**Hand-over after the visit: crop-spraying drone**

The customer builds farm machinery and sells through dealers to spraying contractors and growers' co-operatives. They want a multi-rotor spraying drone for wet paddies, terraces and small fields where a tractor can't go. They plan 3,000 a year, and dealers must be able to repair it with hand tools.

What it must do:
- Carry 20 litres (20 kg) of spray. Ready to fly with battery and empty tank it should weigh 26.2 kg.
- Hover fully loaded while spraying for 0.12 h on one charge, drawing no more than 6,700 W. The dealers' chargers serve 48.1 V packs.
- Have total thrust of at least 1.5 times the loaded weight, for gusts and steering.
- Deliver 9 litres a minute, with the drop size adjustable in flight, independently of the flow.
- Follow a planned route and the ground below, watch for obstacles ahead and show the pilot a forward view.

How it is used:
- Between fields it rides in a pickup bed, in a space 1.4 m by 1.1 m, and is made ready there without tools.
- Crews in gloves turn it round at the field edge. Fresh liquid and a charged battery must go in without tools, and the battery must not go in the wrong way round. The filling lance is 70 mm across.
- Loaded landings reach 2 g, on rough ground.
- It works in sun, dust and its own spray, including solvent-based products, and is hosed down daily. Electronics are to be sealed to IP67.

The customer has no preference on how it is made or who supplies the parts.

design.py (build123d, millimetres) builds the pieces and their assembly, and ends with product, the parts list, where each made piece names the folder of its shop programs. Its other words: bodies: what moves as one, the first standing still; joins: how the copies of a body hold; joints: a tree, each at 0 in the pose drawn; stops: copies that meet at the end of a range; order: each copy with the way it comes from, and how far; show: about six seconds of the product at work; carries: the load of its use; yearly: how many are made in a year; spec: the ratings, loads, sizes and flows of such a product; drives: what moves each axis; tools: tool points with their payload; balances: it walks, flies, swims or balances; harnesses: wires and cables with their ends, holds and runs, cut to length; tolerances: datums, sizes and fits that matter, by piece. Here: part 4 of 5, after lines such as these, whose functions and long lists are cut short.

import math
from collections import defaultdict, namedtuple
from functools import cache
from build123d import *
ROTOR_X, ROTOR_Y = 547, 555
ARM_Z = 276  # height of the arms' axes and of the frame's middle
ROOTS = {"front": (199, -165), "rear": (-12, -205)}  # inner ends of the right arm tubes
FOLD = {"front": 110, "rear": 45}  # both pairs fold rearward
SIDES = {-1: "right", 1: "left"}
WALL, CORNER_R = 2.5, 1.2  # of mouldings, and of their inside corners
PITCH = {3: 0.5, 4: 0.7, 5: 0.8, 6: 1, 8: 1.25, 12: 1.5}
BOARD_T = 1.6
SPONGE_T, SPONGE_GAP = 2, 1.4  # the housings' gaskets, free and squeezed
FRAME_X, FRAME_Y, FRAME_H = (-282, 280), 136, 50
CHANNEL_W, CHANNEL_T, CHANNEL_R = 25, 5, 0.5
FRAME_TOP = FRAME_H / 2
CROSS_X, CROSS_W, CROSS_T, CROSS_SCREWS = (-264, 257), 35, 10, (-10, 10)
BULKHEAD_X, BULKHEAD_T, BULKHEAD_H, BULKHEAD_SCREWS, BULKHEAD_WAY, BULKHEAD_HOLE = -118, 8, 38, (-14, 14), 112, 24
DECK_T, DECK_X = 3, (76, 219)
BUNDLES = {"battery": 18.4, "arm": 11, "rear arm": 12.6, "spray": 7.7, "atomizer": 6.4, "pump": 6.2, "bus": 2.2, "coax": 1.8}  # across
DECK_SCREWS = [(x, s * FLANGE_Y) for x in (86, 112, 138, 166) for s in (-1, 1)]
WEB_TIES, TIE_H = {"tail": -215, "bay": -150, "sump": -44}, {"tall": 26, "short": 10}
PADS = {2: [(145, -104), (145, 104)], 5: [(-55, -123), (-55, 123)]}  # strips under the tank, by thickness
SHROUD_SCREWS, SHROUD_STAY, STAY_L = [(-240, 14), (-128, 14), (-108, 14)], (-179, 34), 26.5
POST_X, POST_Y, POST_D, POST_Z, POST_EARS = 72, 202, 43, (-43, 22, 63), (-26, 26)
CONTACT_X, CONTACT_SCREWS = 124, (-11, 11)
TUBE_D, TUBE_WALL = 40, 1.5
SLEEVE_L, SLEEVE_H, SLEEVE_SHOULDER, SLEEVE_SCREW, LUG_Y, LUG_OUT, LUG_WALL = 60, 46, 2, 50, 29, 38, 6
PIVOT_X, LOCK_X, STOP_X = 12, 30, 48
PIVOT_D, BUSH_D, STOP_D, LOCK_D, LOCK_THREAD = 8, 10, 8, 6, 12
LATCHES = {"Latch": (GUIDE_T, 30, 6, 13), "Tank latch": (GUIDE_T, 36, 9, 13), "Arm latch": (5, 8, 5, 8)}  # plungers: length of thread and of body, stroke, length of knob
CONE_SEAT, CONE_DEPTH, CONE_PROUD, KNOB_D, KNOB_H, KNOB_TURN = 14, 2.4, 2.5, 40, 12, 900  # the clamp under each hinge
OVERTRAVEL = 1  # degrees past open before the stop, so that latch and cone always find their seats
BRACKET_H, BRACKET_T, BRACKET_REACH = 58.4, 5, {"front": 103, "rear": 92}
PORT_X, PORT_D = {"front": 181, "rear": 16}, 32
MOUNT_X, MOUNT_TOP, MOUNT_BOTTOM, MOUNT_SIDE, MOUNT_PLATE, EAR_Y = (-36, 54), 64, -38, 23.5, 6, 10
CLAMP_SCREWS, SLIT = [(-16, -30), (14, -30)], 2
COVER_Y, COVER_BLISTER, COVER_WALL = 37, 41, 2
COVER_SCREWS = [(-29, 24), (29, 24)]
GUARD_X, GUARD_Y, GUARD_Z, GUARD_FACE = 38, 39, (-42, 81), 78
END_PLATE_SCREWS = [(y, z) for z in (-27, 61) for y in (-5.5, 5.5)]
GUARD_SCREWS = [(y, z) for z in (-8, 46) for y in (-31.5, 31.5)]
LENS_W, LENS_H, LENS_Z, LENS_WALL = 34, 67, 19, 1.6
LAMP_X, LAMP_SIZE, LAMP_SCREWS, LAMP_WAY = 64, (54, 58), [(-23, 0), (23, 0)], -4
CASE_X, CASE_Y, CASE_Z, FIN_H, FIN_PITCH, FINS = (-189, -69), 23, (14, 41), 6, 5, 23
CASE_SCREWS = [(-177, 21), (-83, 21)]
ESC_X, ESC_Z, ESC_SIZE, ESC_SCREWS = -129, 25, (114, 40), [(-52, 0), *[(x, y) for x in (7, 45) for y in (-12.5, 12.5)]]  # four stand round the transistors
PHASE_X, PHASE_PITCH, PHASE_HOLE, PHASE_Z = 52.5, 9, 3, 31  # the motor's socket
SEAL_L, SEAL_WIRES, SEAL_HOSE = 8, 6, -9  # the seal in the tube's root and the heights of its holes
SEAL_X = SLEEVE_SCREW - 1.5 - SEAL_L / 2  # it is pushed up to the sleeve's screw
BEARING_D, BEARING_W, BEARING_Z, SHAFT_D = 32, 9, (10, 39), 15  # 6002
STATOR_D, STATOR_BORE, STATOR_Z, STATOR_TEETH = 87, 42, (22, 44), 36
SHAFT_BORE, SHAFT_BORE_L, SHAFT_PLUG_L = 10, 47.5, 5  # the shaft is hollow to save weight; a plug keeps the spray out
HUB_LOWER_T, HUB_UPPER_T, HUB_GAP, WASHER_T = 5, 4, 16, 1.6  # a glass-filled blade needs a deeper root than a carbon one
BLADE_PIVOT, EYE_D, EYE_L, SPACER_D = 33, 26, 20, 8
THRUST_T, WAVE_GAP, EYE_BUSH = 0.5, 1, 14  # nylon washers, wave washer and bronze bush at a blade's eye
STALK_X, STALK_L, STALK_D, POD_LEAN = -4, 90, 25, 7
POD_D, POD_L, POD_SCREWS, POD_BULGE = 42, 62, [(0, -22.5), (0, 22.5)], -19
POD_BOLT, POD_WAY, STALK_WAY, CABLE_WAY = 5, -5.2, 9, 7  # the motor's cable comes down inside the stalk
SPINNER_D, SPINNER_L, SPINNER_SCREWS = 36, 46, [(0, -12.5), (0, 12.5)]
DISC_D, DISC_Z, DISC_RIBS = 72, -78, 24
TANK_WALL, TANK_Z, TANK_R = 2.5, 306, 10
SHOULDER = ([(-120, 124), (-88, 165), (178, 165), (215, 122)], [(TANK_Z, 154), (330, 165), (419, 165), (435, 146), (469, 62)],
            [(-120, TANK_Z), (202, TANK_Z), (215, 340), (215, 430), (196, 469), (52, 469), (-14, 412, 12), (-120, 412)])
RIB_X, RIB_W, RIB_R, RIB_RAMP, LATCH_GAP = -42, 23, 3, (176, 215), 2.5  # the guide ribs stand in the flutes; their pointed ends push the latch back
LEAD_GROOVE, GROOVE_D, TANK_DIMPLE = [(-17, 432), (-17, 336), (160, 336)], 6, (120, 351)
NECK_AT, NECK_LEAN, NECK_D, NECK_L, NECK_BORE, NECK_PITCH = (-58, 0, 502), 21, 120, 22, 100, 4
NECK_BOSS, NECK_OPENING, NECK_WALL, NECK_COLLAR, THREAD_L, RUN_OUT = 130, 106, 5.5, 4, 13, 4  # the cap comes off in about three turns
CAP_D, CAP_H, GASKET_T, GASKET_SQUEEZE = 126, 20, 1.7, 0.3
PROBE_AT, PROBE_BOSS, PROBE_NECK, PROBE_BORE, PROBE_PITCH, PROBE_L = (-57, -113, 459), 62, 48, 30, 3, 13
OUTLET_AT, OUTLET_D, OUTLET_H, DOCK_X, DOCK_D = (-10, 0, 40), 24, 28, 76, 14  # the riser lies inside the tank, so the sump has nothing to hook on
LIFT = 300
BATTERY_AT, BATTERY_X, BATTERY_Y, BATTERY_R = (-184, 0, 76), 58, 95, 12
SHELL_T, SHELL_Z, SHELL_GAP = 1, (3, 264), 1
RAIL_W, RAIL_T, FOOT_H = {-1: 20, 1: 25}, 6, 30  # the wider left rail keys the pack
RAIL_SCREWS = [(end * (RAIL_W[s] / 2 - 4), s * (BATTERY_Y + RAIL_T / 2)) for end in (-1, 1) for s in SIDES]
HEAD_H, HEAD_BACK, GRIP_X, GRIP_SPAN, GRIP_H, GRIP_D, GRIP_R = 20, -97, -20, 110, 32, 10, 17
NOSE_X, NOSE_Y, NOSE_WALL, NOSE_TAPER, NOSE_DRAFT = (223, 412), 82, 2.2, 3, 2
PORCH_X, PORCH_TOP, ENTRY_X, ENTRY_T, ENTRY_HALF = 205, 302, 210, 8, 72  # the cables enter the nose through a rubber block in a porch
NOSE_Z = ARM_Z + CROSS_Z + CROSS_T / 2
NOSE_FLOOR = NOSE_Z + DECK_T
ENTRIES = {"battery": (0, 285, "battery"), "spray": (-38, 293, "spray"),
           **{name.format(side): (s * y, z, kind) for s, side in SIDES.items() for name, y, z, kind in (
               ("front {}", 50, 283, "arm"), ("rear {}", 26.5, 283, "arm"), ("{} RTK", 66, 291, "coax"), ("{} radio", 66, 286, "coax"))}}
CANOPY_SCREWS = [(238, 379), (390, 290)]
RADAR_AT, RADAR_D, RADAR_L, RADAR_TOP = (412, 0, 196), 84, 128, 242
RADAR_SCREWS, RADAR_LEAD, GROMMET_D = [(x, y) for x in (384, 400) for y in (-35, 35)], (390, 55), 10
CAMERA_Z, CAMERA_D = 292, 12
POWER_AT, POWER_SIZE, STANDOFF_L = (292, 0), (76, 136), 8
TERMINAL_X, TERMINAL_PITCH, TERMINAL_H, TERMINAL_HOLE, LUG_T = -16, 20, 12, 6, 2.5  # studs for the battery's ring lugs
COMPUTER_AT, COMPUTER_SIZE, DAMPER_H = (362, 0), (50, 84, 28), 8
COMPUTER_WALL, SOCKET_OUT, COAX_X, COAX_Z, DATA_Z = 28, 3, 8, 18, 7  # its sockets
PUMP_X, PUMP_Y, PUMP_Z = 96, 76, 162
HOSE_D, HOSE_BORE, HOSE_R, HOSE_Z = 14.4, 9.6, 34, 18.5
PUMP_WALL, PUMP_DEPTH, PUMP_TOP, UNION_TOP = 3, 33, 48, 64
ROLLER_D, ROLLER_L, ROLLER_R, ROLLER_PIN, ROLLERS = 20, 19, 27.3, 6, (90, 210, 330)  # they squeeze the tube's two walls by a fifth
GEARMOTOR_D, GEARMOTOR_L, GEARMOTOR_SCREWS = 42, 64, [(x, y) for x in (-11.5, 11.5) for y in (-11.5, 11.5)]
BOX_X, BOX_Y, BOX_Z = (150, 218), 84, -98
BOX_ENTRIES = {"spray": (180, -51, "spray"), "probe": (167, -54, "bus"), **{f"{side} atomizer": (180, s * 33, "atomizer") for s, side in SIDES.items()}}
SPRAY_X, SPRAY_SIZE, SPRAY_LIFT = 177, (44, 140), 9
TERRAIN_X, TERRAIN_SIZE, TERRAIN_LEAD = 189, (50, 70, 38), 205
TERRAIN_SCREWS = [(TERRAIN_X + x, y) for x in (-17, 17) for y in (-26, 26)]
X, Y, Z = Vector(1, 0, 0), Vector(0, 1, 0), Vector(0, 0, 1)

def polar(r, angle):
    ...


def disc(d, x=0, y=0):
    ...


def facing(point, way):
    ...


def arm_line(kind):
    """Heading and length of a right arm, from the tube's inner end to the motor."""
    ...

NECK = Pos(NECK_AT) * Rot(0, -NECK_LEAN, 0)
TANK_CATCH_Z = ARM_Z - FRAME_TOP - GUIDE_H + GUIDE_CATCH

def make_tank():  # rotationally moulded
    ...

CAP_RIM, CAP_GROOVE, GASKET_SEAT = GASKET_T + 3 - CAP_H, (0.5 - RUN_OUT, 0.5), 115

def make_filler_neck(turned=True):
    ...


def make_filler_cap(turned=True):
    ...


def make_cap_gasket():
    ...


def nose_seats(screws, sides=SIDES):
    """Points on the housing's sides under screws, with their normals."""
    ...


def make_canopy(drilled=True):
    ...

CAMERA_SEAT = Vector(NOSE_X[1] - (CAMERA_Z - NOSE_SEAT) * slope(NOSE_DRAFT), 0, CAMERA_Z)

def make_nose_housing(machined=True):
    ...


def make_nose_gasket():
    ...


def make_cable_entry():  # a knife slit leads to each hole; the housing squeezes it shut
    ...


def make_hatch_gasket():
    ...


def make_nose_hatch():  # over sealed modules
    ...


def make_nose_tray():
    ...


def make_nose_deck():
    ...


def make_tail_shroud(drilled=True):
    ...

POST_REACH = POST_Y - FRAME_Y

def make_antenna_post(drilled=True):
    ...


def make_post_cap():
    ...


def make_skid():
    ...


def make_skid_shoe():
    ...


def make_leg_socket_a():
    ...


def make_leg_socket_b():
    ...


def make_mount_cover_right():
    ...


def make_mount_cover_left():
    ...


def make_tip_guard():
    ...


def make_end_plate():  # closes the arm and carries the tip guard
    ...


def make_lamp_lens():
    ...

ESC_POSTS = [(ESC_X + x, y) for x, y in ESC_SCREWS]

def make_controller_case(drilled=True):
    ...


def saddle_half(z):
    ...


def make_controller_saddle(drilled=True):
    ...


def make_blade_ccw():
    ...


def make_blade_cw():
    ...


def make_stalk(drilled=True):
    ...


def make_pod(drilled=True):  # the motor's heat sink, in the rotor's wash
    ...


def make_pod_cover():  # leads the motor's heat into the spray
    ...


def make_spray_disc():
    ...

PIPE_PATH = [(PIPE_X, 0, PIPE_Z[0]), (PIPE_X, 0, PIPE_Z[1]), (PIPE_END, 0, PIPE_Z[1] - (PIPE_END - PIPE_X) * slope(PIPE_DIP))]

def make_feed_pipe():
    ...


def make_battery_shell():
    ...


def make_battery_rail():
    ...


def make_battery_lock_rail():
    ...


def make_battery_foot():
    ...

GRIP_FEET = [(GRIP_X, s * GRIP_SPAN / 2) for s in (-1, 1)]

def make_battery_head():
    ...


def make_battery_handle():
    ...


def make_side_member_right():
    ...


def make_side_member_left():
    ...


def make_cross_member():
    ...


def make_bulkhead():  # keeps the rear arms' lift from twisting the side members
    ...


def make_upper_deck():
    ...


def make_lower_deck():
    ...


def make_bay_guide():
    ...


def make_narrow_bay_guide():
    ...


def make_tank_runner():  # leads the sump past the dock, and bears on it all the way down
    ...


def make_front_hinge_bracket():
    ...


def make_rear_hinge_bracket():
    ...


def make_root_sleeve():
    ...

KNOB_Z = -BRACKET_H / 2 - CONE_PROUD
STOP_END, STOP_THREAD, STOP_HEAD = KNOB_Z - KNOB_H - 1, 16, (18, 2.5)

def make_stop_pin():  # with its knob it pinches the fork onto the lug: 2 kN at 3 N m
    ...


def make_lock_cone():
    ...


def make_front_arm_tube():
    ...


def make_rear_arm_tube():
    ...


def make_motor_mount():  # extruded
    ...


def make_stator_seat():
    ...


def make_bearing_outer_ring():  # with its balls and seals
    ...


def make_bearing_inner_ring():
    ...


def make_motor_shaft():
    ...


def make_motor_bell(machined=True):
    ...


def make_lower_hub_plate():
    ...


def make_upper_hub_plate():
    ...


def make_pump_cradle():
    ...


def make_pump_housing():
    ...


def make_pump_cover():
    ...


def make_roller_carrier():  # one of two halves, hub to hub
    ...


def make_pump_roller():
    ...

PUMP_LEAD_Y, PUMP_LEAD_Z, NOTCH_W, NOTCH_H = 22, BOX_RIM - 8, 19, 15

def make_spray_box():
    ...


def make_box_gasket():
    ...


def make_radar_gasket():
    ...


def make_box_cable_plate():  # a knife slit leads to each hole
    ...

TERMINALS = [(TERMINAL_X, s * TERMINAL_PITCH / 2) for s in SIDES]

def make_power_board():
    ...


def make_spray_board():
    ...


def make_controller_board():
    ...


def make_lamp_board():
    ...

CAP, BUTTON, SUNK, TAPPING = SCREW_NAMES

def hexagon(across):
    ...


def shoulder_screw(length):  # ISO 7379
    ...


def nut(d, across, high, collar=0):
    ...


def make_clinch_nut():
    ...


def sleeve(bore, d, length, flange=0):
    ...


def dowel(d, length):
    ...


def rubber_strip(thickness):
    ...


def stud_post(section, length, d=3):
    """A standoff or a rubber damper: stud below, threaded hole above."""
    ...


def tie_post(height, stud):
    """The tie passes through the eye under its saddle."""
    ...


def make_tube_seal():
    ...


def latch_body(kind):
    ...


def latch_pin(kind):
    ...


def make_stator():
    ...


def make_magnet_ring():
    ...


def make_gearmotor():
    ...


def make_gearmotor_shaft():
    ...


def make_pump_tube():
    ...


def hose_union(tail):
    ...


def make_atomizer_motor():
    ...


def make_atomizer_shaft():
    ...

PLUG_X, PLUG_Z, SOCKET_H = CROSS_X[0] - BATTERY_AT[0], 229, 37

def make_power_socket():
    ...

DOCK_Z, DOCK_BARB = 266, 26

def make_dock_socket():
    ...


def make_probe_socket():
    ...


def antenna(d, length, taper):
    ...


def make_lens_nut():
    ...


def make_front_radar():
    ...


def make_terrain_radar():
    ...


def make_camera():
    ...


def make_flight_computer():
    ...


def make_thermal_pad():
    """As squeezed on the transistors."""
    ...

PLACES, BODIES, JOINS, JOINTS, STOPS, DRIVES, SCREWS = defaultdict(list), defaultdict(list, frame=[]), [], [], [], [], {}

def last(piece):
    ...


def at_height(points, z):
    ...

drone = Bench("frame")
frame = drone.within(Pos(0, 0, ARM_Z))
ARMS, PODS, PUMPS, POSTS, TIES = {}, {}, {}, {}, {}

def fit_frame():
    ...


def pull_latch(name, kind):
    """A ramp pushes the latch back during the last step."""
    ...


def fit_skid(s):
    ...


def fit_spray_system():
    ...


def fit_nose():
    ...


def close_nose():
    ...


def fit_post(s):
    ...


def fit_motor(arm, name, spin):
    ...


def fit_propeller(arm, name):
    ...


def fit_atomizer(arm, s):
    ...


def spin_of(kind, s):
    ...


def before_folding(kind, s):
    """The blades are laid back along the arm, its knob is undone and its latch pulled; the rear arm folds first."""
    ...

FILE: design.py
def fit_arm(kind, s):
    name, (heading, length) = f"{kind} {SIDES[s]}", arm_line(kind)
    arm = ARMS[name] = frame.aside(Pos(ROTOR_X if kind == "front" else -ROTOR_X, s * ROTOR_Y) * Rot(0, 0, -s * heading), f"{name} arm")
    arm.heading, arm.length = -s * heading, length
    arm.mount = arm.put("Motor mount")
    fit_motor(arm, name, spin_of(kind, s))
    arm.put("End plate", way=X)  # the tube stops on it
    arm.screws(BUTTON, 3, 8, [(MOUNT_X[1] + WALL, y, z) for y, z in END_PLATE_SCREWS], X)
    arm.tube = arm.put(f"{kind.title()} arm tube", way=-X, clamp=arm.mount)
    arm.screws(BUTTON, 3, 5, [(0, -MOUNT_SIDE, 0)], -Y)  # sets the motor upright
    arm.screws(CAP, 5, 20, [(x, -EAR_Y, z) for x, z in CLAMP_SCREWS], -Y)
    root = arm.within(Pos(-length, 0) * Rot(180 * (s < 0), 0, 0))
    root_sleeve = root.put("Root sleeve", way=-X, glue=arm.tube)
    root.screws(BUTTON, 3, 8, [(SLEEVE_SCREW, -SLEEVE_H / 2, 0)], -Y)
    for way in (Z, -Z):
        root.put("Hinge bush", [facing(Vector(x, LUG_Y) + way * (SLEEVE_H / 2), -way) for x in (PIVOT_X, STOP_X)], way, 30, press=root_sleeve)

    controller = arm.aside()
    arm.board = controller.put("Controller board", Pos(ESC_X, 0, ESC_Z - BOARD_T))  # its leads are soldered on now, on the bench
    arm.socket = controller.put("Phase socket", travel=30, solder=arm.board)
    lid = controller.aside()
    case = lid.put("Controller case", glue=arm.socket)
    lid.put("Thermal pad", way=-Z, glue=case)
    controller.take(f"{name} heat sink", lid)
    controller.screws(BUTTON, 3, 6, at_height(ESC_POSTS, ESC_Z - BOARD_T), -Z)
    controller.steps.append({"put": [controller.copy("Potting")], "in_place": "poured"})
    JOINS.append([last("Potting"), case, "glue"])
    arm.take(f"{name} controller", controller)
    arm.seal = arm.put("Tube seal", Pos(SEAL_X - length, 0), -X, 80, press=arm.tube)
    arm.put("Controller saddle", way=-Z)
    for side in SIDES:
        arm.screws(BUTTON, 3, 8, [(x, side * (saddle_half(z) + 0.02), z) for x, z in CASE_SCREWS], side * Y)
    tip = arm.aside()
    guard = tip.put("Tip guard")
    lamp = tip.within(Pos(0, 0, LENS_Z) * Plane.YZ.location)
    lamp.put("Lamp lens", Pos(0, 0, GUARD_FACE - WALL), -Z, glue=guard)
    arm.lamp = lamp.put("Lamp board", Pos(0, 0, LAMP_X), -Z)
    lamp.screws(TAPPING, 2.9, 9.5, at_height(LAMP_SCREWS, LAMP_X), -Z)
    arm.take(f"{name} lamp", tip, X)
    arm.screws(TAPPING, 2.9, 9.5, [(MOUNT_X[1], y, z) for y, z in GUARD_SCREWS], -X)
    for side in SIDES:
        arm.put(f"Mount cover {SIDES[side]}", way=side * Y)
        arm.screws(BUTTON, 3, 6, [(x, side * (MOUNT_SIDE + COVER_WALL), z) for x, z in COVER_SCREWS], side * Y)
    if kind == "rear":
        fit_atomizer(arm, s)

    hinge = drone.within(arm.frame * Pos(-length, s * LUG_Y))
    hinge.take(f"{name} arm", arm, X, 200)
    hinge.put("Pivot washer", Pos(PIVOT_X, 0, BRACKET_H / 2))
    hinge.put("Hinge pin", Pos(PIVOT_X, 0, BRACKET_H / 2 + WASHER_T))
    hinge.put("Locknut M6", facing((PIVOT_X, 0, -BRACKET_H / 2), -Z), -Z, 30)
    lug = hinge.within(Pos(STOP_X, 0), arm.body)
    stop, bracket = lug.put("Stop pin"), f"{kind.title()} hinge bracket-{1 + (s > 0)}"
    lug.screws(BUTTON, 4, 12, [(0, s * (LUG_OUT - LUG_Y), 0)], s * Y)
    cone = lug.put("Lock cone", Pos(0, 0, -BRACKET_H / 2), -Z, 40, f"{name} lock")
    lug.put("Lock knob", Pos(0, 0, KNOB_Z), -Z, 40, f"{name} lock")
    lug.joint(f"{name} lock", f"{name} lock", (0, 0, KNOB_Z), -Z, "screw", pitch=PITCH[STOP_D], range=[0, 360 * math.ceil((KNOB_Z - STOP_END) / PITCH[STOP_D])], comes_out=True, holds_by=[cone, bracket])
    STOPS.append({"joint": f"{name} lock", "at": 0, "between": [cone, bracket]})
    pin = hinge.latch(f"{name} latch", Pos(LOCK_X, 0, BRACKET_H / 2) * Rot(180, 0, 0), "Arm latch")  # the safety catch; it drops in at both ends of the fold
    hinge.joint(f"{name} fold", arm.body, (PIVOT_X, 0, 0), s * Z, range=[-OVERTRAVEL, FOLD[kind]], after=before_folding(kind, s), holds_by=[pin, root_sleeve])
    STOPS.extend({"joint": f"{name} fold", "at": end, "between": [stop, bracket]} for end in (-OVERTRAVEL, FOLD[kind]))


def close_body():
    frame.put("Box cable plate", Pos(0, 0, -FRAME_TOP), press="Lower deck-1")
    close_nose()
    deck = frame.put("Upper deck", Pos(0, 0, FRAME_TOP))
    frame.screws(SUNK, 4, 8, at_height(DECK_SCREWS, FRAME_TOP + DECK_T))
    drone.put("Front tank pad", [Pos(*p, TANK_Z - 2) for p in PADS[2]], glue=deck)
    for p, side in zip(PADS[5], SIDES.values()):
        drone.put("Rear tank pad", Pos(*p, TANK_Z - 5), glue=f"Side member {side}-1")
    drone.put("Canopy", travel=200)
    for point, normal in nose_seats(CANOPY_SCREWS):
        drone.screws(BUTTON, 3, 6, [point + normal * (WALL + 0.06)], normal)


def fit_tank():
    tank = drone.aside(body="tank")
    shell = tank.put("Tank")
    tank.put("Tank outlet", Pos(OUTLET_AT), -Z, 60, weld=shell)
    tank.put("Dock plug", Pos(DOCK_X, 0, TANK_Z), -Z, 320, weld=shell)
    tank.put("Probe plug", Pos(CONTACT_X, -FRAME_Y, TANK_Z), -Z, weld=shell)
    tank.put("Probe neck", Pos(PROBE_AT), weld=shell)
    tank.put("Probe gasket", Pos(PROBE_AT), travel=30)
    tank.put("Level probe", Pos(PROBE_AT), travel=220)
    neck = tank.within(NECK)
    collar = neck.put("Filler neck", weld=shell)
    neck.put("Filler strainer", Pos(0, 0, NECK_COLLAR - 1 - NECK_L), rests=collar)
    lid = neck.aside(body="filler cap")
    cap = lid.put("Filler cap")
    gasket = lid.put("Cap gasket", Pos(0, 0, -GASKET_SQUEEZE), -Z, press=cap)
    lid.put("Cap vent", Pos(0, 0, GASKET_T + 3), weld=cap)
    neck.take("filler cap", lid)
    drone.take("tank", tank, travel=400)
    pin, stroke = pull_latch("tank", "Tank latch")
    drone.joint("tank lift", "tank", (RIB_X, 0, TANK_CATCH_Z), kind="slide", range=[0, LIFT], comes_out=True, after={"tank latch": stroke}, holds_by=[pin, shell])
    neck.joint("filler cap", "filler cap", kind="screw", pitch=NECK_PITCH, range=[0, 360 * THREAD_L / NECK_PITCH], comes_out=True, holds_by=[gasket, collar])
    STOPS.extend([{"joint": "tank lift", "at": 0, "between": [shell, "Rear tank pad-1"]}, {"joint": "filler cap", "at": 0, "between": [gasket, collar]}])


def fit_battery():
    battery = drone.aside(Pos(BATTERY_AT), "battery")
    pack = battery.put("Cell pack")
    battery.put("Plug seal", Pos(PLUG_X, 0, PLUG_Z), -Z, 40, glue=pack)
    battery.put("Battery shell", [Rot(0, 0, turn) for turn in (0, 180)], -Z, 280, glue=pack)
    battery.put("Battery foot", way=-Z)
    for s, name in zip(SIDES, ("Battery rail", "Battery lock rail")):
        rail = battery.put(name, Pos(0, s * (BATTERY_Y + RAIL_T / 2)), travel=300)
    battery.screws(BUTTON, 3, 10, at_height(RAIL_SCREWS, 0), -Z)
    top = battery.aside(Pos(0, 0, SHELL_Z[1]))
    head = top.put("Battery head")
    top.put("Battery handle", Pos(GRIP_X, 0, HEAD_H))
    top.screws(BUTTON, 5, 10, at_height(GRIP_FEET, HEAD_H - WALL), -Z)
    battery.take("battery head", top)
    battery.screws(BUTTON, 3, 10, at_height(RAIL_SCREWS, SHELL_Z[1] + 3))
    drone.take("battery", battery, travel=480)
    pin, stroke = pull_latch("battery", "Latch")
    frame.joint("battery lift", "battery", (BATTERY_AT[0], 0, FRAME_TOP), kind="slide", range=[0, LIFT], comes_out=True, after={"battery latch": stroke}, holds_by=[pin, rail])
    STOPS.append({"joint": "battery lift", "at": 0, "between": [head, "Narrow bay guide-1"]})


BLADE_HEADINGS = {"front right": -57, "front left": -43, "rear right": 30, "rear left": -33}
fit_frame()
fit_spray_system()
fit_nose()
for side in SIDES:
    fit_skid(side)
    fit_post(side)
for arm_kind in ROOTS:
    for side in SIDES:
        fit_arm(arm_kind, side)
close_body()
for arm_name, bench in ARMS.items():
    fit_propeller(bench, arm_name)
fit_tank()
fit_battery()

# ======== Wiring and hoses
# Rails: VBAT 48.1 V from the battery (its switch, fuse and protection cut everything), 140 A in loaded hover at full spray, 320 A for seconds, on 2 x 25 mm2 to the power board's studs;
#   a 60 A fuse for each arm; two 12 V converters, one for the flight computer and one for the front radar; VSPRAY 48.1 V behind a 25 A fuse for the spray board;
#   each controller board and the spray board make their own 12 V and 3.3 V, the spray board also 5 V for the level probe. Converters and bridges are 100 V parts.
# Rotors: three-phase bridge on each arm's controller board, commanded over CAN, stopped when commands cease. Hover takes 30 A from the arm harness, and 53 A through
#   two phases at a time, 43 A rms in each. A shunt limits that to 100 A and trips the bridge at 130 A; a thermistor derates it.
# Pumps and atomizers: channels of the spray board behind slow 5 A and 10 A fuses, with speed command and tacho; the pumps, which turn opposite ways, also with direction.
# Lamps: switched by the controller boards.
# Radars and the battery's charge: CAN. Camera and antennas: straight to the flight computer. It has no stop button: the remote cuts the motors.
# The controllers are potted; nose and spray box are shut by gaskets, and every cable enters them through rubber, where bundles are filled with sealant.
HARNESSES = []
POWER, SPRAY, COMPUTER = "Power board-1", "Spray board-1", "Flight computer-1"
SPRAY_Z = ARM_Z + BOX_Z + WALL + SPRAY_LIFT + BOARD_T
COMPUTER_Z = NOSE_FLOOR + DAMPER_H
FORK_X = -225  # where an arm's harness parts for the controller


def on(bench, copy, at, out, by="lead", **more):
    return {"on": copy, "by": by, "at": bench.point(*at), "out": bench.way(out), **more}


def board_end(board, ref, **more):
    return {"board": board, "ref": ref, **more}


def tie(name, bundle, aside=0, **more):
    mount = TIES[name]
    return {"tie": mount.name, "at": mount.point(0, aside, mount.height + bundle / 2), "along": mount.way(X), **more}


def tube_seal(arm, z):
    return {"by": arm.seal, "at": arm.point(SEAL_X - arm.length, 0, z), "along": arm.way(X), "after": arm.seal}


def entry(name, **more):
    return {"by": "Cable entry-1", "at": [ENTRY_X, *ENTRIES[name][:2]], "along": [1, 0, 0], **more}


def box_entry(name):
    return {"by": "Box cable plate-1", "at": frame.point(*BOX_ENTRIES[name][:2], WALL / 2 - FRAME_TOP), "along": [0, 0, 1], "after": "Box cable plate-1"}


def computer_socket(x, s, z, by, **more):
    return on(drone, COMPUTER, (COMPUTER_AT[0] + x, s * (COMPUTER_WALL + SOCKET_OUT), COMPUTER_Z + z), s * Y, by, row=[1, 0, 0], **more)


def can_pair(a, b, first=(1, 1)):
    return [[net, f"{a}.{first[0] + k}", f"{b}.{first[1] + k}", f"AWG26 PTFE {colour}", 0.05] for k, (net, colour) in enumerate((("CANH", "yellow"), ("CANL", "green")))]


def motor_cable(channel, a, b, kind, mm2, amps):
    cores = [(f"VM{channel}", "red", amps), ("GND", "black", amps), (f"PWM{channel}", "white", 0.01), (f"TACHO{channel}", "yellow", 0.01)]
    if kind == "pump":
        cores.append((f"DIR{channel}", "blue", 0.01))
    return {"kind": f"{len(cores)}x{mm2} flex cable", "d": BUNDLES[kind], "from": a, "to": b, "cores": [[net, str(k), str(k), colour, amps] for k, (net, colour, amps) in enumerate(cores, 1)]}


def bus_wires(amps, rail="+12V"):
    return [[rail, "a.1", "b.1", "AWG26 PTFE red", amps], ["GND", "a.2", "b.2", "AWG26 PTFE black", amps], *can_pair("a", "b", (3, 3))]


def link(name, after, a, via, b, wires=(), cable=None, cover=None, holds=None):
    """A harness of one run."""
    run = ["a", *via, "b"]
    HARNESSES.append({"name": name, "after": after, "ends": {"a": a, "b": b}, "holds": holds or {}, "runs": [{"via": run, "cover": cover} if cover else run],
                      "wires": list(wires), "cables": [{"from": "a", "to": "b", **cable}] if cable else []})


def wire_battery():
    socket, board = drone.within(Pos(CROSS_X[0], 35, NOSE_Z)), drone.within(Pos(*POWER_AT, NOSE_FLOOR + STANDOFF_L + BOARD_T))
    pins = {str(k): socket.point(x, 0, z) for k, (x, z) in enumerate(((5.5, 16), (-5.5, 16), (1, 25), (-1, 25)), 1)}
    lugs = {name: on(board, f"Battery terminal-{k}", (*p, TERMINAL_H), -X, "ring M6", row=[0, 0, 1]) for k, (name, p) in enumerate(zip(("plus", "minus"), TERMINALS), 1)}
    HARNESSES.append({
        "name": "Battery lead", "after": "@power board",
        "ends": {"socket": on(socket, "Power socket-1", (0, 0, 16), Y, pins=pins), **lugs, "bus": board_end(POWER, "J11")},
        "holds": {**{name: tie(name, BUNDLES["battery"]) for name in ("tail", "bay", "sump", "dock")}, "nose": entry("battery")},
        "runs": [{"via": ["socket", 113, [-256, 96, 279], "tail", 65, "bay", 106, "sump", 184, [22, 96, 280], [62, 56, 286], "dock", 107, "nose"], "cover": "braid"},
                 *[["nose", 60, name] for name in lugs], {"via": ["nose", 105, [270, 0, 300], "bus"], "cover": "twisted"}],
        "wires": [["VBAT", "socket.1", "plus.1", "25 mm2 silicone red", 140], ["GND", "socket.2", "minus.1", "25 mm2 silicone black", 140], *can_pair("socket", "bus", (3, 1))]})


def wire_arm(kind, s):
    """The controller comes with its leads, which are threaded down the tube; they and the motor unplug."""
    name = f"{kind} {SIDES[s]}"
    arm, outlet = ARMS[name], ["front right", "rear right", "rear left", "front left"].index(name)
    fitted, root = f"@{name} arm", -arm.length
    way_in = [[PORT_X[kind], s * (FRAME_Y - 10), ARM_Z + 5], [PORT_X[kind], s * (FRAME_Y + 8), ARM_Z + 5], arm.point(root + 5, 0, SEAL_WIRES), "root", round(arm.length + FORK_X - SEAL_X + 1), "fork"]
    harness = {
        "name": f"{name.capitalize()} arm", "after": arm.board,
        "ends": {"power": board_end(POWER, f"J{2 + outlet}", keyed="by label", after=fitted), "bus": board_end(POWER, f"J{6 + outlet}", keyed="by label", after=fitted),
                 "supply": board_end(arm.board, "J1", out=[0, 0, -1]), "signal": board_end(arm.board, "J2", out=[0, 0, -1])},
        "holds": {"nose": entry(name, after=fitted), "root": tube_seal(arm, SEAL_WIRES), "fork": {"at": arm.point(FORK_X, 0, SEAL_WIRES), "along": arm.way(X)}},
        "runs": [["power", 21.5, "nose"], {"via": ["bus", 95, [258, ENTRIES[name][0], 297], "nose"], "cover": "twisted"},
                 ["fork", 67, arm.point(-190, 0, 4), "supply"], {"via": ["fork", 80, arm.point(-178, 0, 0), "signal"], "cover": "twisted"}],
        "wires": [["GND", "power.1", "supply.1", "AWG10 silicone black", 30], [f"ARM{outlet + 1}>VBAT", "power.2", "supply.2", "AWG10 silicone red", 30], *can_pair("bus", "signal")]}
    if kind == "front":
        harness["runs"].append({"via": ["nose", 235, [160, s * 58, 280], [150, s * 90, 280], *way_in], "cover": "braid"})
    else:
        pod, channel, bundle = PODS[s], 4 if s > 0 else 1, BUNDLES["rear arm"]
        slack = 280 if s > 0 else 265  # the left one passes the battery lead
        harness["ends"].update(channel=board_end(SPRAY, f"J{4 + channel}", keyed="by colour", after=fitted),
                               atomizer=on(pod, pod.motor, (POD_WAY, 0, SPINNER_L - POD_L), Z, "solder", pitch=2.5, row=pod.way(Y), after=pod.motor))
        harness["holds"].update(branch=tie(f"{SIDES[s]} branch", bundle, after=fitted), corner=tie(f"{SIDES[s]} corner", bundle, after=fitted), box=box_entry(f"{SIDES[s]} atomizer"),
                                seal={"by": "glue", "on": pod.shell, "at": pod.point(POD_WAY, 0, -1), "along": pod.way(Z), "after": pod.shell})
        harness["runs"] += [{"via": ["nose", 64.5, "branch", 50, "corner", slack, [48, s * 96, 284], *way_in], "cover": "braid"}, ["channel", 46, "box", 52, "branch"],
                            ["fork", 355, arm.point(-150, -6, -2), arm.point(-34, 0, 6), arm.point(STALK_X, 0, -22), arm.point(STALK_X, 0, -45), "seal", 14, "atomizer"]]
        harness["cables"] = [motor_cable(channel, "channel", "atomizer", "atomizer", 0.75, 7.1)]
    HARNESSES.append(harness)
    stator = on(arm, arm.stator, (MOUNT_X[0] - 2.5, 0, MOUNT_TOP + STATOR_Z[0] - 5), -Z, row=arm.way(Y), pitch=4.4)
    plug = on(arm, arm.socket, (CASE_X[1], 0, PHASE_Z), X, "bullet", row=arm.way(Y), pitch=PHASE_PITCH, amps=70, mm2=10)
    link(f"{name.capitalize()} phases", f"@{name} controller", plug, [40, "plate", 20], stator,
         [[phase, f"a.{k}", f"b.{k}", "AWG8 PTFE black", 43] for k, phase in enumerate("UVW", 1)], cover="bonded",
         holds={"plate": {"by": "glue", "on": arm.mount, "at": arm.point(MOUNT_X[0] - 2.5, 0, MOUNT_TOP - 4), "along": [0, 0, 1], "row": arm.way(Y)}})
    link(f"{name.capitalize()} lamp", arm.board, board_end(arm.board, "J4", out=[0, 0, -1]), [265, arm.point(-140, 3, 11), arm.point(-30, 9, 8), arm.point(20, 5, 0)],
         board_end(arm.lamp, "J1"), [["+12V", "a.1", "b.1", "AWG26 PTFE red", 0.04], ["LAMP>GND", "a.2", "b.2", "AWG26 PTFE black", 0.04]], cover="twisted")


def wire_spray_box():
    HARNESSES.append({
        "name": "Spray supply", "after": "@power board",
        "ends": {"power": board_end(POWER, "J14"), "bus": board_end(POWER, "J10"), "supply": board_end(SPRAY, "J1"), "signal": board_end(SPRAY, "J2")},
        "holds": {"nose": entry("spray"), "box": box_entry("spray")},
        "runs": [["power", 130, [290, -48, 325], [250, -39, 305], "nose"], {"via": ["bus", 105, [265, -36, 302], "nose"], "cover": "twisted"}, {"via": ["nose", 63, [186, -43, 283], "box"], "cover": "braid"},
                 ["box", 39, "supply"], {"via": ["box", 60, "signal"], "cover": "twisted"}],
        "wires": [["GND", "power.1", "supply.1", "AWG14 silicone black", 18.5], ["VSPRAY>VBAT", "power.2", "supply.2", "AWG14 silicone red", 18.5], *can_pair("bus", "signal")]})
    for k, (s, channel) in enumerate(((-1, 2), (1, 3)), 1):
        y = s * PUMP_LEAD_Y
        link(f"{SIDES[s].capitalize()} pump lead", "@spray box", board_end(SPRAY, f"J{4 + channel}", keyed="by colour"), [48, "wall", 95],
             on(drone, PUMPS[s].motor, (PUMP_X, y, PUMP_Z + GEARMOTOR_D / 2 - 1), Z), cable=motor_cable(channel, "a", "b", "pump", 0.5, 2.1),
             holds={"wall": {"by": f"Lead grommet-{k}", "at": frame.point(BOX_X[0] + WALL / 2, y, PUMP_LEAD_Z), "along": [1, 0, 0]}})
    link("Terrain radar lead", SPRAY, board_end(SPRAY, "J3"), [80, [200, 18, SPRAY_Z + 24]],
         on(frame, "Terrain radar-1", (TERRAIN_LEAD, 0, BOX_Z - SPONGE_GAP), Z, row=[0, 1, 0], pitch=1), bus_wires(0.2), cover="twisted")
    link("Probe socket lead", "@spray system", board_end(SPRAY, "J4"), [70, "box", 42, "tape", 70, [140, -112, 266]],
         on(frame, "Probe socket-1", (CONTACT_X, -FRAME_Y, 0), Y, row=[1, 0, 0], pitch=1), [[net, f"a.{k}", f"b.{k}", f"AWG26 PTFE {colour}", 0.01] for k, net, colour in PROBE_CORES], cover="sleeve",
         holds={"box": box_entry("probe"), "tape": {"by": "tape", "on": "Lower deck-1", "at": [150, -84, ARM_Z - FRAME_TOP + 1.4], "along": [0.4, 1, 0]}})


def wire_nose():
    link("Computer lead", "@power board", board_end(POWER, "J12"), [78, [325, 44, 298]], computer_socket(0, 1, DATA_Z, "JST GH 4"), bus_wires(0.85), cover="twisted")
    link("Front radar lead", "@chin", board_end(POWER, "J13"), [90, [335, 56, 297], [375, 58, 286], "deck", 26],
         on(drone, "Front radar-1", (*RADAR_LEAD, RADAR_TOP), Z, row=[0, 1, 0], pitch=1), bus_wires(0.7, "RADAR_12V"), cover="twisted",
         holds={"deck": {"by": "Radar grommet-1", "at": [*RADAR_LEAD, NOSE_Z + DECK_T / 2], "along": [0, 0, 1]}})
    link("Camera lead", "@nose housing", computer_socket(0, -1, DATA_Z, "JST GH 4"), [82, [380, -48, 292]], on(drone, "Camera-1", (CAMERA_SEAT.X - 9, -10, CAMERA_Z), -Y),
         cable={"kind": "4x0.08 flex cable", "d": 2.6, "cores": [[net, str(k), str(k), colour, 0.2] for k, (net, colour) in enumerate((("+5V", "red"), ("GND", "black"), ("D+", "green"), ("D-", "white")), 1)]})
    for s, post in POSTS.items():
        for name, copy, z, up in (("RTK", post.antenna, POST_Z[2] - 9, 1), ("radio", post.aerial, POST_Z[0] + 9, -1)):
            way = [268 + 8 * up, post.point(0, 30, 2 * up), post.point(0, POST_REACH + 8, 2 * up), [105, s * 104, 293 + up], [170, s * 78, 293 + up], "nose", 178 + 7 * up, [300, s * 65, 297 + up]]
            link(f"{SIDES[s].capitalize()} {name} coax", f"@{SIDES[s]} post", on(post, copy, (0, 0, z), -up * Z), way, computer_socket(COAX_X * up, s, COAX_Z, "U.FL", exit=[0, 0, 1]),
                 cable={"kind": "coax", "d": 1.8, "amps": 0.03}, holds={"nose": entry(f"{SIDES[s]} {name}")})  # its plug passes the antenna's nut


def lay_hoses():
    for s, pump in PUMPS.items():
        arm, pod, side = ARMS[f"rear {SIDES[s]}"], PODS[s], SIDES[s].capitalize()
        inlet, outlet = (on(pump, union, (end * s * HOSE_R, UNION_TOP, HOSE_Z), Y, "fitting") for union, end in ((pump.inlet, 1), (pump.outlet, -1)))
        link(f"{side} suction hose", "Dock socket-1", on(drone, "Dock socket-1", (DOCK_X, s * DOCK_BARB, DOCK_Z), s * Y, "fitting"), [96, [66, s * 80, 258]], inlet, cable={"kind": "black silicone hose", "d": 11})
        way = [69, "tie", 220, [50, s * 99, 268], [PORT_X["rear"], s * FRAME_Y, ARM_Z - 7], arm.point(5 - arm.length, 0, -8), "seal", 690, arm.point(-160, 4, -10), arm.point(-108, 2, -9), arm.point(-84, 0, -28), arm.point(-56, 0, -100)]
        link(f"{side} delivery hose", f"@rear {SIDES[s]} arm", outlet, way, on(pod, pod.pipe, PIPE_PATH[0], Z, "fitting"), cable={"kind": "black PU hose", "d": 8},
             holds={"tie": tie(f"{SIDES[s]} hose", 8), "seal": tube_seal(arm, SEAL_HOSE)})
    link("Riser hose", "Dock plug-1", on(drone, "Tank outlet-1", Vector(OUTLET_AT) + Z * OUTLET_H, Z, "fitting"), [410, [-10, 0, 330], [33, 0, 380]],
         on(drone, "Dock plug-1", (DOCK_X, 0, TANK_Z + DOCK_BARB), Z, "fitting"), cable={"kind": "white silicone hose", "d": 12})


def wire_tank():
    x, y, z = PROBE_AT
    wall, (down, along) = -SHOULDER[0][1][1] + 0.1, LEAD_GROOVE[1]
    spots = [*[([down, wall, v], [0, 0, 1]) for v in (392, 358)], *[([u, wall, along], [1, 0, 0]) for u in (6, 72, 136)]]
    tapes = {f"tape {k}": {"by": "tape", "on": "Tank-1", "at": at, "along": along} for k, (at, along) in enumerate(spots, 1)}
    link("Probe lead", "Level probe-1", on(drone, "Level probe-1", (x + 14, y - 24.2, z - 5), Vector(*polar(1, -60), -0.8)),
         [77, [-23, -164, 422], "tape 1", 34, "tape 2", 38, "tape 3", 66, "tape 4", 64, "tape 5", 66, [152, -170, 320]],
         on(drone, "Probe plug-1", (CONTACT_X + 6, -FRAME_Y - 12, TANK_Z - 6), Vector(0.3, -1, 0.1)),
         cable={"kind": "3x0.14 flex cable", "d": 3.5, "cores": [[net, str(k), str(k), colour, 0.01] for k, net, colour in PROBE_CORES]}, holds=tapes)


PROBE_CORES = [(1, "+5V", "red"), (2, "GND", "black"), (3, "PROBE", "white")]
wire_battery()
for arm_kind in ROOTS:
    for side in SIDES:
        wire_arm(arm_kind, side)
lay_hoses()
wire_spray_box()
wire_nose()
wire_tank()


# ======== Pieces
ALUMINIUM, NYLON = "aluminium 6061-T6", "PA6-GF30"
BLACK_METAL, BLACK, RED = "#1b1c1e paint", "#1d1e21 plastic", "#c8142d plastic"
ANODISED, GREY_ANODISED = "#1b1c1e anodised", "#a6a6ae anodised"
MADE = {
    "Side member right": (ALUMINIUM, ANODISED),
    "Side member left": (ALUMINIUM, ANODISED),
    "Cross member": (ALUMINIUM, ANODISED),
    "Bulkhead": (ALUMINIUM, ANODISED),
    "Upper deck": (ALUMINIUM, ANODISED),
    "Lower deck": (ALUMINIUM, ANODISED),
    "Bay guide": (ALUMINIUM, ANODISED),
    "Narrow bay guide": (ALUMINIUM, ANODISED),
    "Tank runner": ("acetal (POM)", BLACK),
    "Tail shroud": (NYLON, BLACK),
    "Front hinge bracket": (ALUMINIUM, ANODISED),
    "Rear hinge bracket": (ALUMINIUM, ANODISED),
    "Root sleeve": (ALUMINIUM, ANODISED),
    "Stop pin": ("alloy steel 42CrMo4", "zinc steel"),
    "Lock cone": ("stainless steel 303", "stainless steel"),
    "Front arm tube": (ALUMINIUM, ANODISED),
    "Rear arm tube": (ALUMINIUM, ANODISED),
    "Motor mount": (ALUMINIUM, ANODISED),
    "Mount cover right": (NYLON, BLACK),
    "Mount cover left": (NYLON, BLACK),
    "End plate": ("PC-ABS", RED),
    "Tip guard": ("PC-ABS", RED),
    "Lamp lens": ("PC", "#86ee62 plastic"),
    "Lamp board": ("FR4", "green plastic"),
    "Controller case": ("aluminium A380", BLACK_METAL),
    "Controller saddle": (NYLON, BLACK),
    "Controller board": ("FR4", "green plastic"),
    "Stator seat": (ALUMINIUM, ANODISED),
    "Motor shaft": ("stainless steel 303", "stainless steel"),
    "Motor bell": ("aluminium A380", "#c8142d paint"),
    "Lower hub plate": (ALUMINIUM, ANODISED),
    "Upper hub plate": (ALUMINIUM, ANODISED),
    "Blade CCW": (NYLON, "#3c3f46 plastic"),
    "Blade CW": (NYLON, "#3c3f46 plastic"),
    "Stalk": (NYLON, BLACK),
    "Pod": ("aluminium A380", BLACK_METAL),
    "Pod cover": ("aluminium 5052-H32", ANODISED),
    "Spray disc": ("acetal (POM)", BLACK),
    "Feed pipe": ("stainless steel 316", "stainless steel"),
    "Skid": (ALUMINIUM, BLACK_METAL),
    "Skid shoe": ("rubber EPDM", "black rubber"),
    "Leg socket A": ("aluminium A380", BLACK_METAL),
    "Leg socket B": ("aluminium A380", BLACK_METAL),
    "Antenna post": ("ASA", BLACK),
    "Post cap": ("ASA", BLACK),
    "Canopy": ("PC-ABS", RED),
    "Nose housing": (NYLON, BLACK),
    "Nose hatch": ("aluminium 5052-H32", ANODISED),
    "Nose tray": (NYLON, BLACK),
    "Nose deck": (ALUMINIUM, ANODISED),
    "Nose gasket": ("foam", "black rubber"),  # closed-cell EPDM sponge
    "Hatch gasket": ("foam", "black rubber"),  # closed-cell EPDM sponge
    "Cable entry": ("rubber EPDM", "black rubber"),
    "Power board": ("FR4", "green plastic"),
    "Pump cradle": ("aluminium 5052-H32", ANODISED),
    "Pump housing": (NYLON, BLACK),
    "Pump cover": (NYLON, BLACK),
    "Roller carrier": (NYLON, BLACK),
    "Pump roller": ("acetal (POM)", "white plastic"),
    "Spray box": (NYLON, BLACK),
    "Box gasket": ("foam", "black rubber"),  # closed-cell EPDM sponge
    "Radar gasket": ("foam", "black rubber"),  # closed-cell EPDM sponge
    "Box cable plate": ("rubber EPDM", "black rubber"),
    "Spray board": ("FR4", "green plastic"),
    "Tank": ("HDPE", "#f1f0ea plastic"),
    "Filler neck": ("HDPE", "#f1f0ea plastic"),
    "Filler cap": ("PP", "#4a4d54 plastic"),
    "Cap gasket": ("rubber FKM", "black rubber"),
    "Battery shell": ("aluminium 5052-H32", GREY_ANODISED),
    "Battery rail": (ALUMINIUM, GREY_ANODISED),

    "Battery lock rail": (ALUMINIUM, GREY_ANODISED),
    "Battery foot": ("PC-ABS V0", BLACK),
    "Battery head": ("PC-ABS V0", "#34363b plastic"),
    "Battery handle": ("aluminium 6061-T4", GREY_ANODISED),
}


def tapped(d, points, z0, z1, male=False, pitch=None):
    return [{"male": male, "d": d, "pitch": pitch or PITCH[d], "from": [*p, z0], "to": [*p, z1]} for p in points]


def unit(name, grams, material="ABS", finish=BLACK, threads=(), **more):
    return {"bought": name, "grams": grams, "material": material, "finish": finish, **({"threads": threads} if threads else {}), **more}


MIDDLE, STEEL = [(0, 0)], ("stainless steel 304", "stainless steel")
PLUNGER = "indexing plunger M12x1.5 with rest position and its spring, pin 6, stroke {}"
GEARMOTOR = "brushless planetary gear motor 42 mm, 48 V 100 W, 14:1, 430 rpm, Hall commutation built in, speed input active low, direction input, lip seal"
SPINNER = "sealed brushless motor 36 x 46, 48 V 340 W, 16000 rpm, commutation built in, speed input active low"
STUD = tapped(3, MIDDLE, 0, -4, True) + tapped(3, MIDDLE, STANDOFF_L, STANDOFF_L - 6)
PIECES = {
    **{name: {"folder": name.lower().replace(" ", "_"), "material": material, "finish": finish} for name, (material, finish) in MADE.items()},
    **{name: {"bought": f"{standard} {'M' * (standard != TAPPING)}{d}x{length}", "finish": "stainless steel"} for name, (standard, d, length) in SCREWS.items()},
    **{f"Locknut M{d}": {"bought": f"ISO10511 M{d}", "finish": "stainless steel"} for d in (4, 5, 6)},
    "Threaded insert": {"bought": "INSERT M5x7"},
    "Nose insert": {"bought": "INSERT M3x4"},
    "Clinch nut": {"bought": "CLINCH M4"},
    "Antenna nut": {"bought": "ISO4035 M8"},
    "Pivot washer": {"bought": "ISO7089 M8", "finish": "blackened steel"},
    "Blade washer": unit("nylon thrust washer 8.4 x 22 x 0.5", 0.2, "PA6"),
    "Blade bush": unit("bronze bush 8 x 14 x 14", 12, "phosphor bronze", "brass"),
    "Wave washer": unit("wave spring washer 8.4 x 16 x 0.2, free height 2, 50 N at 1", 0.25, "stainless steel 301", "stainless steel"),
    "Jam nut": {"bought": "ISO4032 M6", "finish": "blackened steel"},
    "Bearing spacer": unit("ground bearing spacer 15 x 19 x 20", 6, ALUMINIUM, "aluminium"),
    "Bearing spring": unit("wave spring washer 27 x 31.6 x 0.35, free height 3, 60 N at 1.2", 0.6, "stainless steel 301", "stainless steel"),
    "Roller pin": {"bought": "ISO2338 6x26"},
    "Roller outer ring": {"bought": "BEARING 686"},
    "Roller inner ring": {"bought": "BEARING 686"},
    "Bearing outer ring": {"bought": "BEARING 6002"},
    "Bearing inner ring": {"bought": "BEARING 6002"},
    "Hinge pin": unit("shoulder screw ISO 7379, 8 x 60, M6, class 12.9, black zinc flake", 31, "42CrMo4", "blackened steel", tapped(6, MIDDLE, -60, -71, True)),
    "Blade bolt": unit("shoulder screw ISO 7379, 8 x 20, M6, class 12.9, black zinc flake", 15.5, "42CrMo4", "blackened steel", tapped(6, MIDDLE, -20, -31, True)),
    "Shaft retainer": unit("large washer ISO 7093 for M6", 3, *STEEL),
    "Blanking plug": unit("rubber blanking plug for a 10 mm hole", 0.5, "rubber EPDM", "black rubber"),
    "Hub spacer": unit("round spacer 8 x 4.2 x 16", 1.6, ALUMINIUM, "aluminium"),
    "Hinge bush": unit("flanged wrapped bronze bush 8 x 10 x 7", 2.5, "phosphor bronze", "brass"),
    "Lock knob": unit("flat star knob 40, M8 bush threaded through", 13, "PA6", BLACK, tapped(STOP_D, MIDDLE, 0, -KNOB_H)),
    "Cable bush": unit("flanged rubber cable bush for a 32 mm hole", 2, "rubber EPDM", "black rubber"),
    "Bulkhead bush": unit("flanged rubber cable bush for a 24 mm hole", 1.5, "rubber EPDM", "black rubber"),
    "Coax bush": unit("flanged rubber cable bush for a 14 mm hole", 0.5, "rubber EPDM", "black rubber"),
    "Radar grommet": unit("slit rubber grommet for a 10 mm hole and a 2 mm cable", 0.4, "rubber EPDM", "black rubber"),
    "Lead grommet": unit("slit rubber edge grommet 19 x 15 for a 6.2 mm cable", 1, "rubber EPDM", "black rubber"),
    "Lens washer": unit("rubber sealing washer 12 x 24 x 1", 0.4, "rubber EPDM", "black rubber"),
    "Lens nut": unit("round lock ring M12 x 0.5 for a lens", 5, ALUMINIUM, ANODISED, tapped(CAMERA_D, MIDDLE, 0, 4, pitch=0.5)),
    "Stalk bush": unit("nylon sleeve 9 x 7 x 21", 0.5, "PA6"),
    "Tube seal": unit("slit two-hole sealing insert for a 37 mm bore, 8 long, for cables of 12 and 8", 9, "rubber EPDM", "black rubber"),
    "Front tank pad": unit("self-adhesive rubber strip 90 x 20 x 2", 4, "rubber EPDM", "black rubber"),
    "Rear tank pad": unit("self-adhesive rubber strip 90 x 20 x 5", 10, "rubber EPDM", "black rubber"),
    "Standoff": unit("hexagon spacer M3 x 8, male and female", 1.6, "brass C360", "brass", STUD),
    "Shroud stay": unit("hexagon spacer M4 x 26.5, male and female", 3, ALUMINIUM, "aluminium", tapped(4, MIDDLE, 0, -6, True) + tapped(4, MIDDLE, STAY_L, STAY_L - 8)),
    "Tall tie post": unit("cable tie stand-off 26 mm, M3 stud", 1.3, "PA6", BLACK, tapped(3, MIDDLE, 0, -DECK_T, True)),
    "Short tie post": unit("cable tie stand-off 10 mm, M3 stud", 0.8, "PA6", BLACK, tapped(3, MIDDLE, 0, -CHANNEL_T, True)),
    "Damper": unit("vibration mount 8 x 8, M3 male and female", 1.5, "rubber NR", "black rubber", STUD),
    "Thermal pad": unit("soft self-adhesive thermal gap pad 33 x 27 x 1, 8 W/mK", 3, "silicone", "grey plastic"),
    "Computer pad": unit("very soft self-adhesive thermal gap pad 36 x 36 x 9, boron nitride filled, 3 W/mK", 16, "silicone", "grey plastic"),
    "Gap filler": unit("thermal gap-filling putty, 1 W/mK", 6, "silicone", "grey plastic"),
    "Vent membrane": unit("self-adhesive vent membrane on a polyester backing, 10 x 0.3, IP67", 0.03, "PET", "white plastic"),
    "Phase socket": unit("sealed board socket for three 4 mm bullets on AWG8, 70 A, 120 A peak", 9, NYLON),
    "Potting": unit("two-part silicone potting resin", 15, "silicone"),
    "Battery terminal": unit("tinned board terminal with M6 stud, 250 A", 13, "brass C360", "zinc steel", tapped(6, MIDDLE, TERMINAL_H, TERMINAL_H + 11, True)),
    **{f"{kind} {part}": unit(PLUNGER.format(LATCHES[kind][2]), grams, STEEL[0], "blackened steel", tapped(LOCK_THREAD, MIDDLE, 0, LATCHES[kind][0], True) * (part == "body"))
       for kind, weights in zip(LATCHES, ((20, 11), (23, 12), (11, 7))) for part, grams in zip(("body", "pin"), weights)},
    "Stator": unit("frameless outrunner motor 87 x 22, 48 V 1500 W, 85 rpm/V", 470, "copper", "copper"),
    "Magnet ring": unit("frameless outrunner motor 87 x 22, 48 V 1500 W, 85 rpm/V", 165, "mild steel S235", "zinc steel"),
    "Gearmotor": unit(GEARMOTOR, 370, "mild steel S235", BLACK_METAL, tapped(3, GEARMOTOR_SCREWS, 0, -7)),
    "Gearmotor shaft": unit(GEARMOTOR, 20, *STEEL),
    "Atomizer motor": unit(SPINNER, 150, ALUMINIUM, BLACK_METAL, tapped(3, SPINNER_SCREWS, 0, 5)),
    "Atomizer shaft": unit(SPINNER, 8, *STEEL, tapped(3, MIDDLE, DISC_Z + POD_L + 1, DISC_Z + POD_L + 8)),
    "Pump tube": unit("peristaltic pump tube 9.6 x 14.4", 20, "TPE", "#e6dcb4 plastic", tube=HOSE_D),
    "Inlet union": unit("barbed hose union 10 to 8 with two collars", 2, "PP", "grey plastic"),
    "Outlet union": unit("barbed hose union 10 to 6 with two collars", 2, "PP", "grey plastic"),
    "Tank outlet": unit("weld-in suction strainer with hose barb, 8 mm bore", 6, "HDPE", "#f1f0ea plastic"),
    "Dock plug": unit("weld-in self-closing coupling plug with hose barb, 8 mm bore", 8, "HDPE"),
    "Dock socket": unit("self-closing coupling socket with tee, 8 mm bore, floating 3 mm", 24, "PP"),
    "Filler strainer": unit("filler basket strainer 100 mm", 18, "PP", "white plastic"),
    "Cap vent": unit("weld-on umbrella vent valve 8 mm, 15 l/min", 1, "PP", "grey plastic"),
    "Probe neck": unit("spin-weld tank fitting, male thread 48 x 3", 13, "HDPE", "#f1f0ea plastic", tapped(PROBE_NECK, MIDDLE, 0, -PROBE_L, True, PROBE_PITCH)),
    "Probe gasket": unit("rubber sealing washer 36 x 47 x 1", 1.3, "rubber FKM", "black rubber"),
    "Level probe": unit("capacitive level probe 5 V in a screw cap", 45, "PP", BLACK, tapped(PROBE_NECK, MIDDLE, -12, 0, pitch=PROBE_PITCH)),
    "Probe plug": unit("contact block, 3 poles, on a weld-on base", 6, "HDPE"),
    "Probe socket": unit("sealed spring-pin socket, 3 poles", 16),
    "RTK antenna": unit("helical GNSS antenna 29 x 41, M8 stud", 25, "ASA", "#34363b plastic", tapped(8, MIDDLE, 0, -9, True)),
    "Radio aerial": unit("2.4 GHz and 4G stub antenna 24 x 81, M8 stud", 30, "ASA", BLACK, tapped(8, MIDDLE, 0, -9, True)),
    "Front radar": unit("sealed scanning obstacle radar 12 V 8 W, CAN", 420, "ASA", "#26282b plastic", tapped(4, RADAR_SCREWS, RADAR_TOP, RADAR_TOP - 9)),
    "Terrain radar": unit("sealed terrain radar 12 V 2 W, CAN", 110, "ASA", BLACK, tapped(3, TERRAIN_SCREWS, 0, -7)),
    "Camera": unit("pilot camera 5 V 1 W, sealed M12 lens", 12, threads=tapped(CAMERA_D, MIDDLE, -NOSE_WALL, 8, True, 0.5)),
    "Flight computer": unit("sealed flight computer 12 V 10 W with IMU, compass, barometer, RTK receiver and radios", 190, ALUMINIUM, BLACK_METAL),
    "Cell pack": unit("lithium-polymer pack 13S 48.1 V 20 Ah with protection board (BMS), CAN fuel gauge, thermistor, fuse, power switch and blade plug", 5900, ALUMINIUM, BLACK),
    "Plug seal": unit("self-adhesive frame of very soft closed-cell EPDM sponge 22 x 48, 3 wide, 3 thick, 20 kPa at 2", 0.2, "foam", "black rubber"),
    "Power socket": unit("floating blade battery socket 60 V 250 A, 400 A peak, two signal contacts, with leads", 120, NYLON),
}
PIECES["Filler neck"]["threads"] = tapped(NECK_D, MIDDLE, -1, NECK_COLLAR + RUN_OUT - NECK_L, True, NECK_PITCH)
PIECES["Filler cap"]["threads"] = tapped(NECK_D, MIDDLE, -1 - THREAD_L, CAP_GROOVE[0], pitch=NECK_PITCH)


def copies(name, piece):
    return [place * piece for place in PLACES[name]]


if __name__ == "__main__":
    assembly = Compound(children=[
        *copies("Side member right", make_side_member_right()),  # Side member right
        *copies("Side member left", make_side_member_left()),  # Side member left
        *copies("Cross member", make_cross_member()),  # Cross member
        *copies("Bulkhead", make_bulkhead()),  # Bulkhead
        *copies("Upper deck", make_upper_deck()),  # Upper deck
        *copies("Lower deck", make_lower_deck()),  # Lower deck
        *copies("Bay guide", make_bay_guide()),  # Bay guide
        *copies("Tail shroud", make_tail_shroud()),  # Tail shroud
        *copies("Front hinge bracket", make_front_hinge_bracket()),  # Front hinge bracket
        *copies("Rear hinge bracket", make_rear_hinge_bracket()),  # Rear hinge bracket
        *copies("Root sleeve", make_root_sleeve()),  # Root sleeve
        *copies("Front arm tube", make_front_arm_tube()),  # Front arm tube
        *copies("Rear arm tube", make_rear_arm_tube()),  # Rear arm tube
        *copies("Motor mount", make_motor_mount()),  # Motor mount
        *copies("Mount cover right", make_mount_cover_right()),  # Mount cover right
        *copies("Mount cover left", make_mount_cover_left()),  # Mount cover left
        *copies("End plate", make_end_plate()),  # End plate
        *copies("Tip guard", make_tip_guard()),  # Tip guard
        *copies("Lamp lens", make_lamp_lens()),  # Lamp lens
        *copies("Lamp board", make_lamp_board()),  # Lamp board
        *copies("Controller case", make_controller_case()),  # Controller case
        *copies("Controller saddle", make_controller_saddle()),  # Controller saddle
        *copies("Controller board", make_controller_board()),  # Controller board
        *copies("Stator seat", make_stator_seat()),  # Stator seat
        *copies("Motor shaft", make_motor_shaft()),  # Motor shaft
        *copies("Motor bell", make_motor_bell()),  # Motor bell
        *copies("Lower hub plate", make_lower_hub_plate()),  # Lower hub plate
        *copies("Upper hub plate", make_upper_hub_plate()),  # Upper hub plate
        *copies("Blade CCW", make_blade_ccw()),  # Blade CCW
        *copies("Blade CW", make_blade_cw()),  # Blade CW
        *copies("Stalk", make_stalk()),  # Stalk
        *copies("Pod", make_pod()),  # Pod
        *copies("Pod cover", make_pod_cover()),  # Pod cover
        *copies("Spray disc", make_spray_disc()),  # Spray disc
        *copies("Feed pipe", make_feed_pipe()),  # Feed pipe
        *copies("Skid", make_skid()),  # Skid
        *copies("Skid shoe", make_skid_shoe()),  # Skid shoe
        *copies("Leg socket A", make_leg_socket_a()),  # Leg socket A
        *copies("Leg socket B", make_leg_socket_b()),  # Leg socket B
        *copies("Antenna post", make_antenna_post()),  # Antenna post
        *copies("Post cap", make_post_cap()),  # Post cap
        *copies("Canopy", make_canopy()),  # Canopy
        *copies("Nose housing", make_nose_housing()),  # Nose housing
        *copies("Nose hatch", make_nose_hatch()),  # Nose hatch
        *copies("Nose tray", make_nose_tray()),  # Nose tray
        *copies("Nose deck", make_nose_deck()),  # Nose deck
        *copies("Power board", make_power_board()),  # Power board
        *copies("Pump cradle", make_pump_cradle()),  # Pump cradle
        *copies("Pump housing", make_pump_housing()),  # Pump housing
        *copies("Pump cover", make_pump_cover()),  # Pump cover
        *copies("Roller carrier", make_roller_carrier()),  # Roller carrier
        *copies("Pump roller", make_pump_roller()),  # Pump roller
        *copies("Spray box", make_spray_box()),  # Spray box
        *copies("Spray board", make_spray_board()),  # Spray board
        *copies("Tank", make_tank()),  # Tank
        *copies("Filler neck", make_filler_neck()),  # Filler neck
        *copies("Filler cap", make_filler_cap()),  # Filler cap
        *copies("Cap gasket", make_cap_gasket()),  # Cap gasket
        *copies("Battery shell", make_battery_shell()),  # Battery shell
        *copies("Battery rail", make_battery_rail()),  # Battery rail
        *copies("Battery foot", make_battery_foot()),  # Battery foot
        *copies("Battery head", make_battery_head()),  # Battery head
        *copies("Battery handle", make_battery_handle()),  # Battery handle
        *copies("Narrow bay guide", make_narrow_bay_guide()),  # Narrow bay guide
        *copies("Tank runner", make_tank_runner()),  # Tank runner
        *copies("Battery lock rail", make_battery_lock_rail()),  # Battery lock rail
        *copies("Stop pin", make_stop_pin()),  # Stop pin
        *copies("Lock cone", make_lock_cone()),  # Lock cone
        *copies("Nose gasket", make_nose_gasket()),  # Nose gasket
        *copies("Hatch gasket", make_hatch_gasket()),  # Hatch gasket
        *copies("Cable entry", make_cable_entry()),  # Cable entry
        *copies("Box gasket", make_box_gasket()),  # Box gasket
        *copies("Radar gasket", make_radar_gasket()),  # Radar gasket
        *copies("Box cable plate", make_box_cable_plate()),  # Box cable plate
        *copies("Bulkhead bush", sleeve(BULKHEAD_HOLE - 3, BULKHEAD_HOLE + 0.6, BULKHEAD_T, BULKHEAD_HOLE + 4)),  # Bulkhead bush
        *copies("Locknut M6", nut(6, 10, 5.2, 7)),  # Locknut M6
        *copies("Cable bush", sleeve(PORT_D - 3, PORT_D + 0.6, 12, PORT_D + 4)),  # Cable bush
        *copies("Short tie post", tie_post(TIE_H["short"], CHANNEL_T)),  # Short tie post
        *copies("Power socket", make_power_socket()),  # Power socket
        *copies("Probe socket", make_probe_socket()),  # Probe socket
        *copies("Latch body", latch_body("Latch")),  # Latch body
        *copies("Latch pin", latch_pin("Latch")),  # Latch pin
        *copies("Clinch nut", make_clinch_nut()),  # Clinch nut
        *copies("Gearmotor", make_gearmotor()),  # Gearmotor
        *copies("Gearmotor shaft", make_gearmotor_shaft()),  # Gearmotor shaft
        *copies("Roller pin", dowel(ROLLER_PIN, 26)),  # Roller pin
        *copies("Pump tube", make_pump_tube()),  # Pump tube
        *copies("Inlet union", hose_union(8)),  # Inlet union
        *copies("Outlet union", hose_union(6)),  # Outlet union
        *copies("Dock socket", make_dock_socket()),  # Dock socket
        *copies("Tall tie post", tie_post(TIE_H["tall"], DECK_T)),  # Tall tie post
        *copies("Terrain radar", make_terrain_radar()),  # Terrain radar
        *copies("Locknut M4", nut(4, 7, 3.2, 5)),  # Locknut M4
        *copies("Standoff", stud_post(hexagon(5.5), STANDOFF_L)),  # Standoff
        *copies("Damper", stud_post(disc(8), DAMPER_H)),  # Damper
        *copies("Flight computer", make_flight_computer()),  # Flight computer
        *copies("Nose insert", sleeve(3, 4, -4)),  # Nose insert
        *copies("Camera", make_camera()),  # Camera
        *copies("Lens nut", make_lens_nut()),  # Lens nut
        *copies("Front radar", make_front_radar()),  # Front radar
        *copies("Locknut M5", nut(5, 8, 4.7, 6.2)),  # Locknut M5
        *copies("Coax bush", sleeve(11, 14.5, CHANNEL_T, 18)),  # Coax bush
        *copies("Radio aerial", antenna(24, 81, 1.5)),  # Radio aerial
        *copies("Antenna nut", nut(8, 13, 4)),  # Antenna nut
        *copies("RTK antenna", antenna(29, 41, 0.5)),  # RTK antenna
        *copies("Bearing outer ring", make_bearing_outer_ring()),  # Bearing outer ring
        *copies("Bearing inner ring", make_bearing_inner_ring()),  # Bearing inner ring
        *copies("Bearing spacer", sleeve(SHAFT_D + 0.1, 19, BEARING_Z[1] - BEARING_Z[0] - BEARING_W)),  # Bearing spacer
        *copies("Stator", make_stator()),  # Stator
        *copies("Magnet ring", make_magnet_ring()),  # Magnet ring
        *copies("Shaft retainer", sleeve(6.4, 18, WASHER_T)),  # Shaft retainer
        *copies("Tube seal", make_tube_seal()),  # Tube seal
        *copies("Hinge bush", sleeve(PIVOT_D + 0.03, BUSH_D + 0.03, LUG_WALL, 15)),  # Hinge bush
        *copies("Thermal pad", make_thermal_pad()),  # Thermal pad
        *copies("Pivot washer", sleeve(8.4, 16, WASHER_T)),  # Pivot washer
        *copies("Hinge pin", shoulder_screw(BRACKET_H + WASHER_T)),  # Hinge pin
        *copies("Arm latch body", latch_body("Arm latch")),  # Arm latch body
        *copies("Arm latch pin", latch_pin("Arm latch")),  # Arm latch pin
        *copies("Stalk bush", sleeve(CABLE_WAY, STALK_WAY - 0.1, -MOUNT_BOTTOM - TUBE_D / 2 + 3)),  # Stalk bush
        *copies("Threaded insert", sleeve(5, 6, -7)),  # Threaded insert
        *copies("Atomizer motor", make_atomizer_motor()),  # Atomizer motor
        *copies("Atomizer shaft", make_atomizer_shaft()),  # Atomizer shaft
        *copies("Front tank pad", rubber_strip(2)),  # Front tank pad
        *copies("Rear tank pad", rubber_strip(5)),  # Rear tank pad
        *copies("Blanking plug", dowel(SHAFT_BORE + 0.6, SHAFT_PLUG_L)),  # Blanking plug
        *copies("Hub spacer", sleeve(4.2, SPACER_D, HUB_GAP)),  # Hub spacer
        *copies("Blade washer", sleeve(8.4, 22, THRUST_T)),  # Blade washer
        *copies("Wave washer", sleeve(8.4, 16, WAVE_GAP)),  # Wave washer
